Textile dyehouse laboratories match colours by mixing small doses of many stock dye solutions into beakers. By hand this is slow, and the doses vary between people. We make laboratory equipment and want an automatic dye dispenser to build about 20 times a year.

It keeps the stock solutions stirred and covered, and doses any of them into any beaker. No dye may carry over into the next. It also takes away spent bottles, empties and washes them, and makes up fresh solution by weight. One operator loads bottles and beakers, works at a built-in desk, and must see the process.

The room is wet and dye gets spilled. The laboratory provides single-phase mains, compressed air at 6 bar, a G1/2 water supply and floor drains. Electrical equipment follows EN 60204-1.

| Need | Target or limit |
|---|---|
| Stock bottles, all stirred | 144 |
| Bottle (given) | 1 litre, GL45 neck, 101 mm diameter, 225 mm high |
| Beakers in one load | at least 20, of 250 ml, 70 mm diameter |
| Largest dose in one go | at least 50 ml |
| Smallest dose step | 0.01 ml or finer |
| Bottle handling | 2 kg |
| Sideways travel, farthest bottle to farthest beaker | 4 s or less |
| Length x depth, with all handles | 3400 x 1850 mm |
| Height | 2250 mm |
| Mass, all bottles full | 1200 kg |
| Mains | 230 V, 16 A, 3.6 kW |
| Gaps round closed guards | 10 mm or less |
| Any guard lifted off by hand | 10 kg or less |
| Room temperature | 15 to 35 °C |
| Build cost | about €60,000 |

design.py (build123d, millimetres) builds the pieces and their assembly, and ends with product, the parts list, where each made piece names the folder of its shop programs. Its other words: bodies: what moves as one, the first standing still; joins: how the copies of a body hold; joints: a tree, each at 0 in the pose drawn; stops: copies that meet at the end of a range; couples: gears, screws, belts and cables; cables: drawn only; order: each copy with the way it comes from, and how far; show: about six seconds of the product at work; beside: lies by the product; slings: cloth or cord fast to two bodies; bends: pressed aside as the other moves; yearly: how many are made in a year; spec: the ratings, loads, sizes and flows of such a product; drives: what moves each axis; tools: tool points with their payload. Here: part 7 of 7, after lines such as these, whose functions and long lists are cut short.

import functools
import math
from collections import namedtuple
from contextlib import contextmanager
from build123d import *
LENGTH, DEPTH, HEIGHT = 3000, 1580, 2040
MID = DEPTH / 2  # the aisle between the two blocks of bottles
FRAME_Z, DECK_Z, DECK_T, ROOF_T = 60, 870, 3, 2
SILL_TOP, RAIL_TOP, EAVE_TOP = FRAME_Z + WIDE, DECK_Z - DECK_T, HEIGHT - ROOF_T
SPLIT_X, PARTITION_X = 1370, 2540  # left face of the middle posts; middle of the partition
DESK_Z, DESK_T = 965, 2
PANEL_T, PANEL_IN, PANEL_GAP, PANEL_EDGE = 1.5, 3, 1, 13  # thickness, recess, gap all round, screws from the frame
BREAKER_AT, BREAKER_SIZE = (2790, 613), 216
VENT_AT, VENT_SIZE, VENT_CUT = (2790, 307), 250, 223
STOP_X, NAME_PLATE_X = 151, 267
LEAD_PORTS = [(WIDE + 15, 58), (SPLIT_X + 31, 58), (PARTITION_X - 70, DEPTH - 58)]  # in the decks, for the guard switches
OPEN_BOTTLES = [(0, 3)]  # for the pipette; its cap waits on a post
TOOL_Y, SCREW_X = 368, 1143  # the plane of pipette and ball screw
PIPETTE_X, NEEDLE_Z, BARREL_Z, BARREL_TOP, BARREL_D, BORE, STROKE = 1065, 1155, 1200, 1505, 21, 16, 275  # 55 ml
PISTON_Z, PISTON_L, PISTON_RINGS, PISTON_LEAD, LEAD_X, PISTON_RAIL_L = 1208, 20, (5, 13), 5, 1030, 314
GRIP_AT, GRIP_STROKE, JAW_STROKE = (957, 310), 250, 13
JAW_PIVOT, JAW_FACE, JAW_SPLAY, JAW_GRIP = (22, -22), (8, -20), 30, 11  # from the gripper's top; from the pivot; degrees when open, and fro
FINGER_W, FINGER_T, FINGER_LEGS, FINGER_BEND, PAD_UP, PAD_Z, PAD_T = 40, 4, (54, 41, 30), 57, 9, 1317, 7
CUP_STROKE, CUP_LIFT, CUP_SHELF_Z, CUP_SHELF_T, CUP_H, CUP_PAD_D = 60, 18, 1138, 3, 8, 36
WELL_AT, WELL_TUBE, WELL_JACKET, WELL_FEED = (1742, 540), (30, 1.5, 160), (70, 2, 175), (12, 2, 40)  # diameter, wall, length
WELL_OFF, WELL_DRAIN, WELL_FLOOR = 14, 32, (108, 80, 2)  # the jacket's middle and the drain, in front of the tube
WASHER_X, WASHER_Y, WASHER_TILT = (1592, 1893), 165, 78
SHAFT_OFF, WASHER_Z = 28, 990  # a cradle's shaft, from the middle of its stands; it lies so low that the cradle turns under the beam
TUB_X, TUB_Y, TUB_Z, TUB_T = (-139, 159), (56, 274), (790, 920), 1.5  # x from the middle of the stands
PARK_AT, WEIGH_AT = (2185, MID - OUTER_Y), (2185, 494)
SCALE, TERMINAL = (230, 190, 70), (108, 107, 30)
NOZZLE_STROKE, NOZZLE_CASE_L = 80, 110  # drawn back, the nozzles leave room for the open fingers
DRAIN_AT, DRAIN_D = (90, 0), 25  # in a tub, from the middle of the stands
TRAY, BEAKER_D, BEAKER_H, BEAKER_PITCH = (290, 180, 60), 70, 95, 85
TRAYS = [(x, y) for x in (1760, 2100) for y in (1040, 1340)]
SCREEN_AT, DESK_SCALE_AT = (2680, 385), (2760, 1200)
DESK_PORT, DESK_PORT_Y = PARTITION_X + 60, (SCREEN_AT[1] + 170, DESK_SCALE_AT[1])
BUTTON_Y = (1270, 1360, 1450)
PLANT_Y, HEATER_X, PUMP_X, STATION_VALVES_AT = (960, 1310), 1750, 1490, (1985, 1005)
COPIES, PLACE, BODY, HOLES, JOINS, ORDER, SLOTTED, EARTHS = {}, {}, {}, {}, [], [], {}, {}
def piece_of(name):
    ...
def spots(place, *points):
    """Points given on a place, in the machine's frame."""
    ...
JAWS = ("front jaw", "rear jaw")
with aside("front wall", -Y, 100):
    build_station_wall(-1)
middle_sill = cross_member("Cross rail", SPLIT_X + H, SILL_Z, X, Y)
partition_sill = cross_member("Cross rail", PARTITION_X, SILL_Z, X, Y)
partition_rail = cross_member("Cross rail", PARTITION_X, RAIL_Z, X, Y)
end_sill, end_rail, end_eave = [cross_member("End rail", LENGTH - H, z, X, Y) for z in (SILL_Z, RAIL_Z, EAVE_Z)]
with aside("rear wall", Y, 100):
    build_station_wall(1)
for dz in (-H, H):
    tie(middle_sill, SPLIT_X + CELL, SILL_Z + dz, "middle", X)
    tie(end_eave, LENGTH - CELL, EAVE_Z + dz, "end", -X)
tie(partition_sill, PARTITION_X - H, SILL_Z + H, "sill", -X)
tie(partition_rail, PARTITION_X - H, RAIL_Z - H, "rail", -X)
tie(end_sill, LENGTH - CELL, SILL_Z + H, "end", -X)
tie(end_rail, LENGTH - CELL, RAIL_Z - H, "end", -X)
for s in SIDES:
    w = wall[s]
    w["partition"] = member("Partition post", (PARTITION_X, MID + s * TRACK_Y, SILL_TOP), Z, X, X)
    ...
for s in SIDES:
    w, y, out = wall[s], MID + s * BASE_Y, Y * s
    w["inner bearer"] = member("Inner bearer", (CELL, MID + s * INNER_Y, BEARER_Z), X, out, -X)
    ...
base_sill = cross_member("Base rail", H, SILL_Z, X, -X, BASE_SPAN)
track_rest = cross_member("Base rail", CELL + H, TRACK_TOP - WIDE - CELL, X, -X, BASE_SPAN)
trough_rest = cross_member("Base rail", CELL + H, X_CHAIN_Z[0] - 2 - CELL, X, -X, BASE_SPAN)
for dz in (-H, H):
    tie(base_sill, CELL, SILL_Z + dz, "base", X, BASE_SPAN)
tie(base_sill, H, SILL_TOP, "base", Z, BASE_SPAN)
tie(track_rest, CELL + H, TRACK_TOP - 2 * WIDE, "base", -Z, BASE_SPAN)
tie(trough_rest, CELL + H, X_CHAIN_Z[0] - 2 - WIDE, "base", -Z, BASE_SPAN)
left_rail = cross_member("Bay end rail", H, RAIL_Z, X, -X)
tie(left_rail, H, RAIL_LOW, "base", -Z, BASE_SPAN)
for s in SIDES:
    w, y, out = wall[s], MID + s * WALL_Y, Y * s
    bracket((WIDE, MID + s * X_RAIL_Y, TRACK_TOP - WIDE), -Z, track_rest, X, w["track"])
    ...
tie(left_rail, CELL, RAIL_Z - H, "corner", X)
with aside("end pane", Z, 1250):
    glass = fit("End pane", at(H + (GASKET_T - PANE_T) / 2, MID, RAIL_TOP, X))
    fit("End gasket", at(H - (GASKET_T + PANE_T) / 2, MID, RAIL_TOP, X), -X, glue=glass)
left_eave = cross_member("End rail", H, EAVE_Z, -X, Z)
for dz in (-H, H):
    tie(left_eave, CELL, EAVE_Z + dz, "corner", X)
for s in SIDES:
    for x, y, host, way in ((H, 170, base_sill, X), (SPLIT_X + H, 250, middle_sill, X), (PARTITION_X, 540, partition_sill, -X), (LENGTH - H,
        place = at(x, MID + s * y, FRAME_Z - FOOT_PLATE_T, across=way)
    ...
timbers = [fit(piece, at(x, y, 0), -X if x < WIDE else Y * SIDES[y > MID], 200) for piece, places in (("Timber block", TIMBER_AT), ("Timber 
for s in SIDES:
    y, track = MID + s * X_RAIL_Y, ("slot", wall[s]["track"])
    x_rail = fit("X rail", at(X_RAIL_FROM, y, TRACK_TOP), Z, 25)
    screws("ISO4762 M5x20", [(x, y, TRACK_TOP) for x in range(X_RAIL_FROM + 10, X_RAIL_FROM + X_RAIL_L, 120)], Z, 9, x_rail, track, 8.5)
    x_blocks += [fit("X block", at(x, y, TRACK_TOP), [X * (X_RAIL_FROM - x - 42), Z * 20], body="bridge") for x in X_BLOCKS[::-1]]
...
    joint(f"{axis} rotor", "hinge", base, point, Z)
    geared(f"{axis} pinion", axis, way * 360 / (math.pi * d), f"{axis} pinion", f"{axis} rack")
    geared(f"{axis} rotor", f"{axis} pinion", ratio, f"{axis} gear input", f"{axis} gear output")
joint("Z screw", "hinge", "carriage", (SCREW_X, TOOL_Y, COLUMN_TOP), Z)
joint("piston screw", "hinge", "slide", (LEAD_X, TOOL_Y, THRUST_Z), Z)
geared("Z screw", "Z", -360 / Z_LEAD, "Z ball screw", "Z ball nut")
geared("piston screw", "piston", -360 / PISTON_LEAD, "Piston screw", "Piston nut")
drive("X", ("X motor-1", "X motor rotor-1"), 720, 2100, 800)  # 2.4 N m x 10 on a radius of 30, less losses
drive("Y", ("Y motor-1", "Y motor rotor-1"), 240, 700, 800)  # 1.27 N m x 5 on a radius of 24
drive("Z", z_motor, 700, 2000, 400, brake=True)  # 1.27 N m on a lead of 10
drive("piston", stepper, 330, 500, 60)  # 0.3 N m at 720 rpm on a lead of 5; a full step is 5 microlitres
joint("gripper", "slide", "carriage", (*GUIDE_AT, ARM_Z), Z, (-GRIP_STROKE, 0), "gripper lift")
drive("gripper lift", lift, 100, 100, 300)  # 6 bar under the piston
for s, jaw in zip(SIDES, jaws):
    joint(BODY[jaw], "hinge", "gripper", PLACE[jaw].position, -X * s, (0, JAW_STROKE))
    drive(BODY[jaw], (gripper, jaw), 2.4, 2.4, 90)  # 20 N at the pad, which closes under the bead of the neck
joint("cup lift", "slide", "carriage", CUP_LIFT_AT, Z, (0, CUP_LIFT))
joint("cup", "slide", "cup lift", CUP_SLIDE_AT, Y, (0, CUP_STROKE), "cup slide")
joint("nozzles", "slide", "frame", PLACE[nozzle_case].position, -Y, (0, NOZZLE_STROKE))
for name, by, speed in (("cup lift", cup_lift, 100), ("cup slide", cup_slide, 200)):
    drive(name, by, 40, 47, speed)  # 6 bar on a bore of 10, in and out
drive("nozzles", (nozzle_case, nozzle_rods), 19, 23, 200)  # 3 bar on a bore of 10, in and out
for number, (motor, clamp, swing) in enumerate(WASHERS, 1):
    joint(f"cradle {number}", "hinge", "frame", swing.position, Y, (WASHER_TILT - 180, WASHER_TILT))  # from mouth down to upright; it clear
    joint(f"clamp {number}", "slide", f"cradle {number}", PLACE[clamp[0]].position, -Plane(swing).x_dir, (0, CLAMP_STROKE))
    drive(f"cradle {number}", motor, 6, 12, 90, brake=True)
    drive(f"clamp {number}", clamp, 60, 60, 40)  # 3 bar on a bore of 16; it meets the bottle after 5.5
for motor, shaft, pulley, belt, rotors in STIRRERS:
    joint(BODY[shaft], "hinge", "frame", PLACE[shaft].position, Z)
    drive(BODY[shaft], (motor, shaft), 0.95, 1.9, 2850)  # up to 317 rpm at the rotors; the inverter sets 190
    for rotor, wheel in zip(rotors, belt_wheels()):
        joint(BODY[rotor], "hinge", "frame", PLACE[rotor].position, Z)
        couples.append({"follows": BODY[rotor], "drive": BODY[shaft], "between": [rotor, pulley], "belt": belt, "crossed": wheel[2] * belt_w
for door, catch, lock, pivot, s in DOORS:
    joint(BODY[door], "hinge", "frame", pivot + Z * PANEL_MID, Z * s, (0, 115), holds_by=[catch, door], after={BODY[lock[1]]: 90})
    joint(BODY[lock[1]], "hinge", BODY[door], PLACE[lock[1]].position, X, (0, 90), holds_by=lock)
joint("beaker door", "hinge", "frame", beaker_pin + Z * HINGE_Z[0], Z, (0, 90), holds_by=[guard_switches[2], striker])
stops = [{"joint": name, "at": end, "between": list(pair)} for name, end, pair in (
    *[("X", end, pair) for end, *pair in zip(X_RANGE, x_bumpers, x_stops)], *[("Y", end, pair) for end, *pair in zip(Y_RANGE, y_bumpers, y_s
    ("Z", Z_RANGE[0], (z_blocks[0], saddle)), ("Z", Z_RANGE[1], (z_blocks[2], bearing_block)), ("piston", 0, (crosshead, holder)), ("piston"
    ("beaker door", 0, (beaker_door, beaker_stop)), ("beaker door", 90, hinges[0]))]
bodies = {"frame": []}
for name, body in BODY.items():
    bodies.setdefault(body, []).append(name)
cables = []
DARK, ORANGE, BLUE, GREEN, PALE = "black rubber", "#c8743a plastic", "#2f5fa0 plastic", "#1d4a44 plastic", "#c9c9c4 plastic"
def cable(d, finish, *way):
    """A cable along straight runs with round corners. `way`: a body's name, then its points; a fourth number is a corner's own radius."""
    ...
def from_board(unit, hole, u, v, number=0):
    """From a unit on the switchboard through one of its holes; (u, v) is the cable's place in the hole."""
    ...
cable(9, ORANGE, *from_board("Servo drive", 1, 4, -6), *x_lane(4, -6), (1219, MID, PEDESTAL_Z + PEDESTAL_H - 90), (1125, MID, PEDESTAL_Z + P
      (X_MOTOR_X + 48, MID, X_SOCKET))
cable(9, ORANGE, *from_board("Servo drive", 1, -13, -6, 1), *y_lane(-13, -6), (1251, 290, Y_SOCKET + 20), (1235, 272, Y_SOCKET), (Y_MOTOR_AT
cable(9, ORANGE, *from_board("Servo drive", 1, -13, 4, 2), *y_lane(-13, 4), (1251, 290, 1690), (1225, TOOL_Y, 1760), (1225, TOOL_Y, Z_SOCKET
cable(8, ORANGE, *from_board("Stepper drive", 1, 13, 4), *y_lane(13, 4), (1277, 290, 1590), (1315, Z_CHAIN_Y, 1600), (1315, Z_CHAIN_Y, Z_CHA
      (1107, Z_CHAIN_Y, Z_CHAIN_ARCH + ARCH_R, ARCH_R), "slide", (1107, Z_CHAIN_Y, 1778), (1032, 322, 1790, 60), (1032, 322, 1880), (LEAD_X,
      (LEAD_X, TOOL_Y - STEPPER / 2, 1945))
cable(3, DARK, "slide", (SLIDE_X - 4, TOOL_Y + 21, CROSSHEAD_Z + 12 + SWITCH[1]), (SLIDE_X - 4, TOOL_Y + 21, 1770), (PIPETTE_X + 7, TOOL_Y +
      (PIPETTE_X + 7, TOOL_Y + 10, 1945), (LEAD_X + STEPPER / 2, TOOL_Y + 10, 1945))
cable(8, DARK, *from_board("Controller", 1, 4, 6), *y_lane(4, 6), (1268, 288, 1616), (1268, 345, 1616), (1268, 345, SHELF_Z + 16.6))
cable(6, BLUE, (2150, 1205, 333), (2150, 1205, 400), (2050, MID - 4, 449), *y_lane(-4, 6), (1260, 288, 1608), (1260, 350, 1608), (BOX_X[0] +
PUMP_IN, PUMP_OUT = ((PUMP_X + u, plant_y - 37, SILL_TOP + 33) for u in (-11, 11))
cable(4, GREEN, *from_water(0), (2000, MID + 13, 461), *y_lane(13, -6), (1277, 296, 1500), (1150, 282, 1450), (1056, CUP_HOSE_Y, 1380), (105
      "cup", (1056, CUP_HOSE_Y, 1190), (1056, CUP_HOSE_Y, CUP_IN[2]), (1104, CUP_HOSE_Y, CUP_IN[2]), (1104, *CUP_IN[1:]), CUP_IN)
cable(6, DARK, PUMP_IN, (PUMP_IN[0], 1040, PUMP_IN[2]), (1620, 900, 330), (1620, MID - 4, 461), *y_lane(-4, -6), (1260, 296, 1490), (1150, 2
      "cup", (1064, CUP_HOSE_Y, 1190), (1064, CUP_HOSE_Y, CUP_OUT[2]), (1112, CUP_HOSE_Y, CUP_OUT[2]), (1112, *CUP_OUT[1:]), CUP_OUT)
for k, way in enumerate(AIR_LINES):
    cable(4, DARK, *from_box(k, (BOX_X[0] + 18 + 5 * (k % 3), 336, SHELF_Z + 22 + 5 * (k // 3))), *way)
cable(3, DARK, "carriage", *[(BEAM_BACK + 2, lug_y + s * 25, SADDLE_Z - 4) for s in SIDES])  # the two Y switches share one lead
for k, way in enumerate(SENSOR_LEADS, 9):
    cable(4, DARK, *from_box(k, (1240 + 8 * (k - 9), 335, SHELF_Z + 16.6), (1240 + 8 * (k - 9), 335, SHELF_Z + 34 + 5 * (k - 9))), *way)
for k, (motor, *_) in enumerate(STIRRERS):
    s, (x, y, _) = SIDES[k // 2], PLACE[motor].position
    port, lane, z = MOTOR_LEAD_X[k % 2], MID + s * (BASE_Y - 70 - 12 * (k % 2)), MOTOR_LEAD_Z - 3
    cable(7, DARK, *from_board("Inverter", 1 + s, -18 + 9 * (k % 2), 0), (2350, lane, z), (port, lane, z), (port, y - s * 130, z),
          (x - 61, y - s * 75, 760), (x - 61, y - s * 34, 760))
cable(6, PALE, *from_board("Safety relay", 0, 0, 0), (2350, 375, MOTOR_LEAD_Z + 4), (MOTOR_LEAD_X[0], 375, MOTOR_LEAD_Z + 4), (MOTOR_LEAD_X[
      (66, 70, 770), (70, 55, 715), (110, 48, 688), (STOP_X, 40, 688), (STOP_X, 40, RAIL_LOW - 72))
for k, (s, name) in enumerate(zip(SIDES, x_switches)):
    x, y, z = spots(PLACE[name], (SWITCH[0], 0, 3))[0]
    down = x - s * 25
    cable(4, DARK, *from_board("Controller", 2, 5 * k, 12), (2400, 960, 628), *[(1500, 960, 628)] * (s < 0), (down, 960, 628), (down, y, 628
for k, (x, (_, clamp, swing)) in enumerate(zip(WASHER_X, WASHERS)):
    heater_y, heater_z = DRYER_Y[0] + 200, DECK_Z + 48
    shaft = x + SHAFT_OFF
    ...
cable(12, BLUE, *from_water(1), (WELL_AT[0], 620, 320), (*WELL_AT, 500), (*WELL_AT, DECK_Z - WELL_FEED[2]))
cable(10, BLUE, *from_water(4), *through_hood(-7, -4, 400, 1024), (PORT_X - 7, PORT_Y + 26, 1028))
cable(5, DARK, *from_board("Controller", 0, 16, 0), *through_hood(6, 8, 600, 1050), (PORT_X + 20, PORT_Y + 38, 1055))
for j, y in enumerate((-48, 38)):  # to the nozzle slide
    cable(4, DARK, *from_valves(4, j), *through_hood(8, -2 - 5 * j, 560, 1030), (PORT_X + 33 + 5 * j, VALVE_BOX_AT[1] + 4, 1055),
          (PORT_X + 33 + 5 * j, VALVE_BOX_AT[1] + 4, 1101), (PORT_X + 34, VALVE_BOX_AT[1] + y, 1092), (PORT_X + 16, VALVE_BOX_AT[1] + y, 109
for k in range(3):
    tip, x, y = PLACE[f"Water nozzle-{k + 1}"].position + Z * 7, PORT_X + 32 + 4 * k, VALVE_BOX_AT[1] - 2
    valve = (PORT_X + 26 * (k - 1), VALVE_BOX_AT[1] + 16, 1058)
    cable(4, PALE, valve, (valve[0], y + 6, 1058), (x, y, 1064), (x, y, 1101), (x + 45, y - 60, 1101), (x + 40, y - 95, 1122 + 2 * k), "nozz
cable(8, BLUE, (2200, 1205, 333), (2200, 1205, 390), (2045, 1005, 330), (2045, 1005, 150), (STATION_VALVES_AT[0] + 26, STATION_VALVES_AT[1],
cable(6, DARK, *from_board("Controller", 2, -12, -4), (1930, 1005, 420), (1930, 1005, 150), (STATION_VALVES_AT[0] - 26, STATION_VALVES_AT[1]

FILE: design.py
cable(5, DARK, *from_board("Computer", 0, 16, 18), (2360, WEIGH_AT[1], 820), (WEIGH_AT[0] + SCALE[0] / 2, WEIGH_AT[1], 820))
cable(8, DARK, *from_board("Heater relay", 2, 0, -14), (2000, 1135, 560), (HEATER_X + 160, 1135, 560))
cable(6, DARK, *from_board("Controller", 2, 12, -4), (2302, 1065, 400), (2302, 1065, 233))
cable(4, DARK, *from_board("Controller", 2, -18, 6), (2100, 1340, 520), (PUMP_X, 1340, 520), (PUMP_X, 1280, 260), (PUMP_X, 1280, SILL_TOP + 30), (PUMP_X, plant_y + 85, SILL_TOP + 30))
cable(5, DARK, *from_board("Controller", 2, 18, 6), (2250, 1205, 420), (2250, 1205, 333))
cable(16, BLUE, (2268, 1085, 162), (2268, 1135, 175), (2050, 1135, 300), (2050, 1200, 740), (1700, 1200, 740), (1700, 1135, 730), (1700, 1135, 673))
cable(16, "#a03a30 plastic", (1800, 1135, 673), (1800, 1135, 730), (2010, 1100, 730), (2010, 1065, 162), (2081, 1065, 162))

# The desk, the doors and the fan
for unit, y, end in (("Computer", DESK_PORT_Y[0] - 8, [(2630, 450, 1100), (2650, SCREEN_AT[1] + 20, 1100)]), ("Terminal row", DESK_PORT_Y[0] + 8, [(2625, 450, 1130), (2650, SCREEN_AT[1] + 20, 1130)]),
                     ("Computer", DESK_PORT_Y[0], [(2780, 520, 972), (2820, 500, 972)]), ("Computer", DESK_PORT_Y[1], [(2620, DESK_PORT_Y[1], 1000), (2645, DESK_PORT_Y[1], 1000)])):
    cable(5, DARK, *from_board(unit, 1, 0, 0)[:3], (2700, y, 760), (DESK_PORT, y, 850), (DESK_PORT, y, DESK_Z + 25), *end)
x, y, z = spots(PLACE["Scale terminal-1"], (0, 0, TERMINAL[2] / 2))[0]  # its lead passes under the desk bar
cable(5, DARK, *from_board("Computer", 1, 0, 0)[:3], (2700, y, 760), (DESK_PORT, y, DECK_Z + 25), (PARTITION_X - 30, y, DECK_Z + 25), (PARTITION_X - 30, y, DESK_Z + 10), (x, y, DESK_Z + 22), (x, y, z - TERMINAL[1] / 2))
for y in BUTTON_Y:
    cable(4, DARK, *from_board("Controller", 1, 20, 0)[:3], (2800, y, 760), (2880, y, 916), (LENGTH - 42, y, 916))
for _, catch, *_ in DOORS:
    x, y, z = PLACE[catch].position
    cable(4, DARK, *from_board("Safety relay", 1, 0, 0)[:3], (2850, y, z - 20), (x - 10, y, z - 20))
for k, (name, port, way) in enumerate(zip(guard_switches, LEAD_PORTS, ([(STOP_X, 60, 750), (STOP_X, 95, 750), (LEAD_PORTS[0][0], 85, 760)],  # the first in series with the stop button
                                          [*from_board("Safety relay", 0, 8, 0), (2350, 385, 700), (LEAD_PORTS[1][0], 385, 700)], [*from_board("Safety relay", 2, -8, 14), (2440, 1400, 700)]))):
    x, y, z = PLACE[name].position + Plane(PLACE[name]).z_dir * 10
    y -= 8 * (y > MID)  # the front leads rise over the slot, clear of the open fingers
    cable(4, DARK, *way, (*port, 790), (*port, DECK_Z + 15), *[(x, port[1] - 6, DECK_Z + 15)] * (k == 1), (x, y, DECK_Z + 18), (x, y, z - 25))
cable(6, DARK, *from_board("Terminal row", 0, -20, 0)[:3], (VENT_AT[0] + 80, 200, VENT_AT[1] + 30), (VENT_AT[0] + 82, PANEL_IN + 90, VENT_AT[1]))
cable(12, DARK, *from_board("Terminal row", 0, 0, 0)[:3], (BREAKER_AT[0] - 30, 250, BREAKER_AT[1]), (BREAKER_AT[0] - 30, PANEL_IN + 70, BREAKER_AT[1]))


# Earth wires
def earth(sheet, hole, u, *way, inside=False):
    """From the terminal row to the ring terminal on a sheet; `inside`: through a hole of the switchboard."""
    start = from_board("Terminal row", hole, u, -18)
    cable(4, "#9fb83a plastic", *(start if inside else start[:3]), *way, BODY[sheet], *map(tuple, spots(PLACE[EARTHS[sheet]], (50, 0, 10), (32, 0, 2.5), (18, 0, 2.5))))


earth(partition_rail, 2, 40, (2700, 1180, 760))
earth(switchboard, 2, 50, (2640, 1230, 470))
earth(plant_shelf, 2, -8, (2470, 1020, 260), inside=True)
earth(washer_deck, 0, -8, (2300, 590, 700), (WASHER_X[1] + 110, 560, 760), inside=True)
earth(front_panel, 0, -40, (2660, 200, 500))
for door, _, _, pivot, s in DOORS:
    earth(door, 2, 70 + 10 * s, (2780, MID + 300, 700), (2880, pivot.Y - s * 40, 620), BODY[door], (LENGTH - 50, pivot.Y - s * 70, 600))

# Mains, air, water and drains come over the floor
FLOOR = [(-660, 540), (-360, 440), (0, 400), (1420, 420), (1430, 200), (1525, 72), (1706, -62), (1884, -62), (2033, 43)]


def over_floor(d, u, lift=0):
    return [(x + u * (k in (3, 4)), y + u, d / 2 + lift, 300) for k, (x, y) in enumerate(FLOOR)]

cable(14, DARK, *over_floor(14, -24), (2200, 150, 7, 200), (2720, 200, 7), (2720, 200, 480), (BREAKER_AT[0] + 30, 160, BREAKER_AT[1] - 40), (BREAKER_AT[0] + 30, PANEL_IN + 70, BREAKER_AT[1] - 40))
cable(10, PALE, *over_floor(10, -8, 15), (2400, 600, 20, 200), (2400, 900, 240), (2400, 1205, 240), (2340, 1205, 162), (2275, 1205, 162))
cable(18, GREEN, *over_floor(18, 0), (2350, 600, 9, 200), (2370, 880, 230), (2380, 1065, 230), (2380, 1065, 162), (2319, 1065, 162))
for k, x in enumerate(WASHER_X):
    cable(25, DARK, *over_floor(25, 22, 25 * k), (2080, 200, 40 + 25 * k, 100), (x + DRAIN_AT[0], WASHER_Y, 400), (x + DRAIN_AT[0], WASHER_Y, TUB_Z[0] - 40))
WELL_OUT = (WELL_AT[0], WELL_AT[1] - WELL_DRAIN)
cable(25, DARK, *over_floor(25, 48)[:4], (WELL_AT[0], 470, 12.5, 150), (*WELL_OUT, 400), (*WELL_OUT, DECK_Z - 40))
cable(6, DARK, *over_floor(6, 66)[:4], (1560, 490, 3, 60), (1560, 900, 240), (PUMP_OUT[0], 1040, 200), (PUMP_OUT[0], 1065, PUMP_OUT[2]), PUMP_OUT)


def over(point, tool=(PIPETTE_X, TOOL_Y)):
    return {"X": point[0] - tool[0], "Y": point[1] - tool[1]}


DYE_AT, SPENT_AT = (tuple(STOCK[key].position) for key in (OPEN_BOTTLES[0], (10, 1)))
SPENT_CAP = next(name for name, place in PLACE.items() if piece_of(name) == "Cap" and math.dist(tuple(place.position)[:2], SPENT_AT[:2]) < 1)
BEAKER_AT = (TRAYS[0][0], TRAYS[0][1] - BEAKER_PITCH / 2)
STIR = {BODY[shaft]: 1800 for _, shaft, *_ in STIRRERS}
show = [{"move": move, "seconds": seconds} for move, seconds in (
    ({**over(DYE_AT), **STIR}, 1.2), ({"Z": -250}, 0.6), ({"piston": 200}, 0.6), ({"Z": 0}, 0.6), ({"cup slide": CUP_STROKE}, 0.2),  # draw a dye
    ({**over(BEAKER_AT), "cradle 1": WASHER_TILT - 180, "cradle 2": WASHER_TILT}, 1.5), ({"cup slide": 0, "nozzles": NOZZLE_STROKE}, 0.2), ({"Z": -170}, 0.4), ({"piston": 0}, 0.5),  # dose it
    ({"Z": 0, "nozzles": 0}, 0.4), (over(WELL_AT), 0.6), ({"Z": -250}, 0.6), ({"Z": 0}, 0.6),  # wash the pipette
    (over(SPENT_AT, GRIP_AT), 0.7), ({"gripper lift": -GRIP_STROKE}, 0.6), (dict.fromkeys(JAWS, JAW_GRIP), 0.3))]  # take a spent bottle

product = {
    "name": "TD-LAB laboratory dye dispenser",
    "yearly": 20,
    "pieces": pieces,
    "bodies": bodies,
    "joins": JOINS,
    "joints": joints,
    "stops": stops,
    "couples": couples,
    "drives": drives,
    "tools": [{"on": gripper, "at": [*GRIP_AT, PAD_Z], "payload_kg": 2}, {"on": "Needle-1", "at": [PIPETTE_X, TOOL_Y, NEEDLE_Z], "payload_kg": 0.055}],
    "slings": [[x_chain, "frame", "bridge"], [y_chain, "bridge", "carriage"], [z_chain, "carriage", "slide"]],
    "bends": [[suction_cup, SPENT_CAP]],
    "beside": timbers,
    "cables": cables,
    "order": ORDER,
    "show": show,
    "spec": {"size": [LENGTH, DEPTH, HEIGHT], "grams": 870000, "volts": 230, "watts": 3600,
             "hot": {"Air heater-1": 70, "Air heater-2": 70, "Water heater-1": 70},
             "flows": [{"of": "water", "bar": 2, "in": [PIPETTE_X, TOOL_Y, NEEDLE_Z + 2], "out": [PIPETTE_X, TOOL_Y, PISTON_Z - 2], "bore": 1},
                       *[{"of": "water", "bar": 3, "in": [x + SHAFT_OFF, WASHER_Y, TUB_Z[0] - 20], "out": [x + SHAFT_OFF, WASHER_Y, TUB_Z[0] + 42], "bore": 3.5} for x in WASHER_X]]},
}
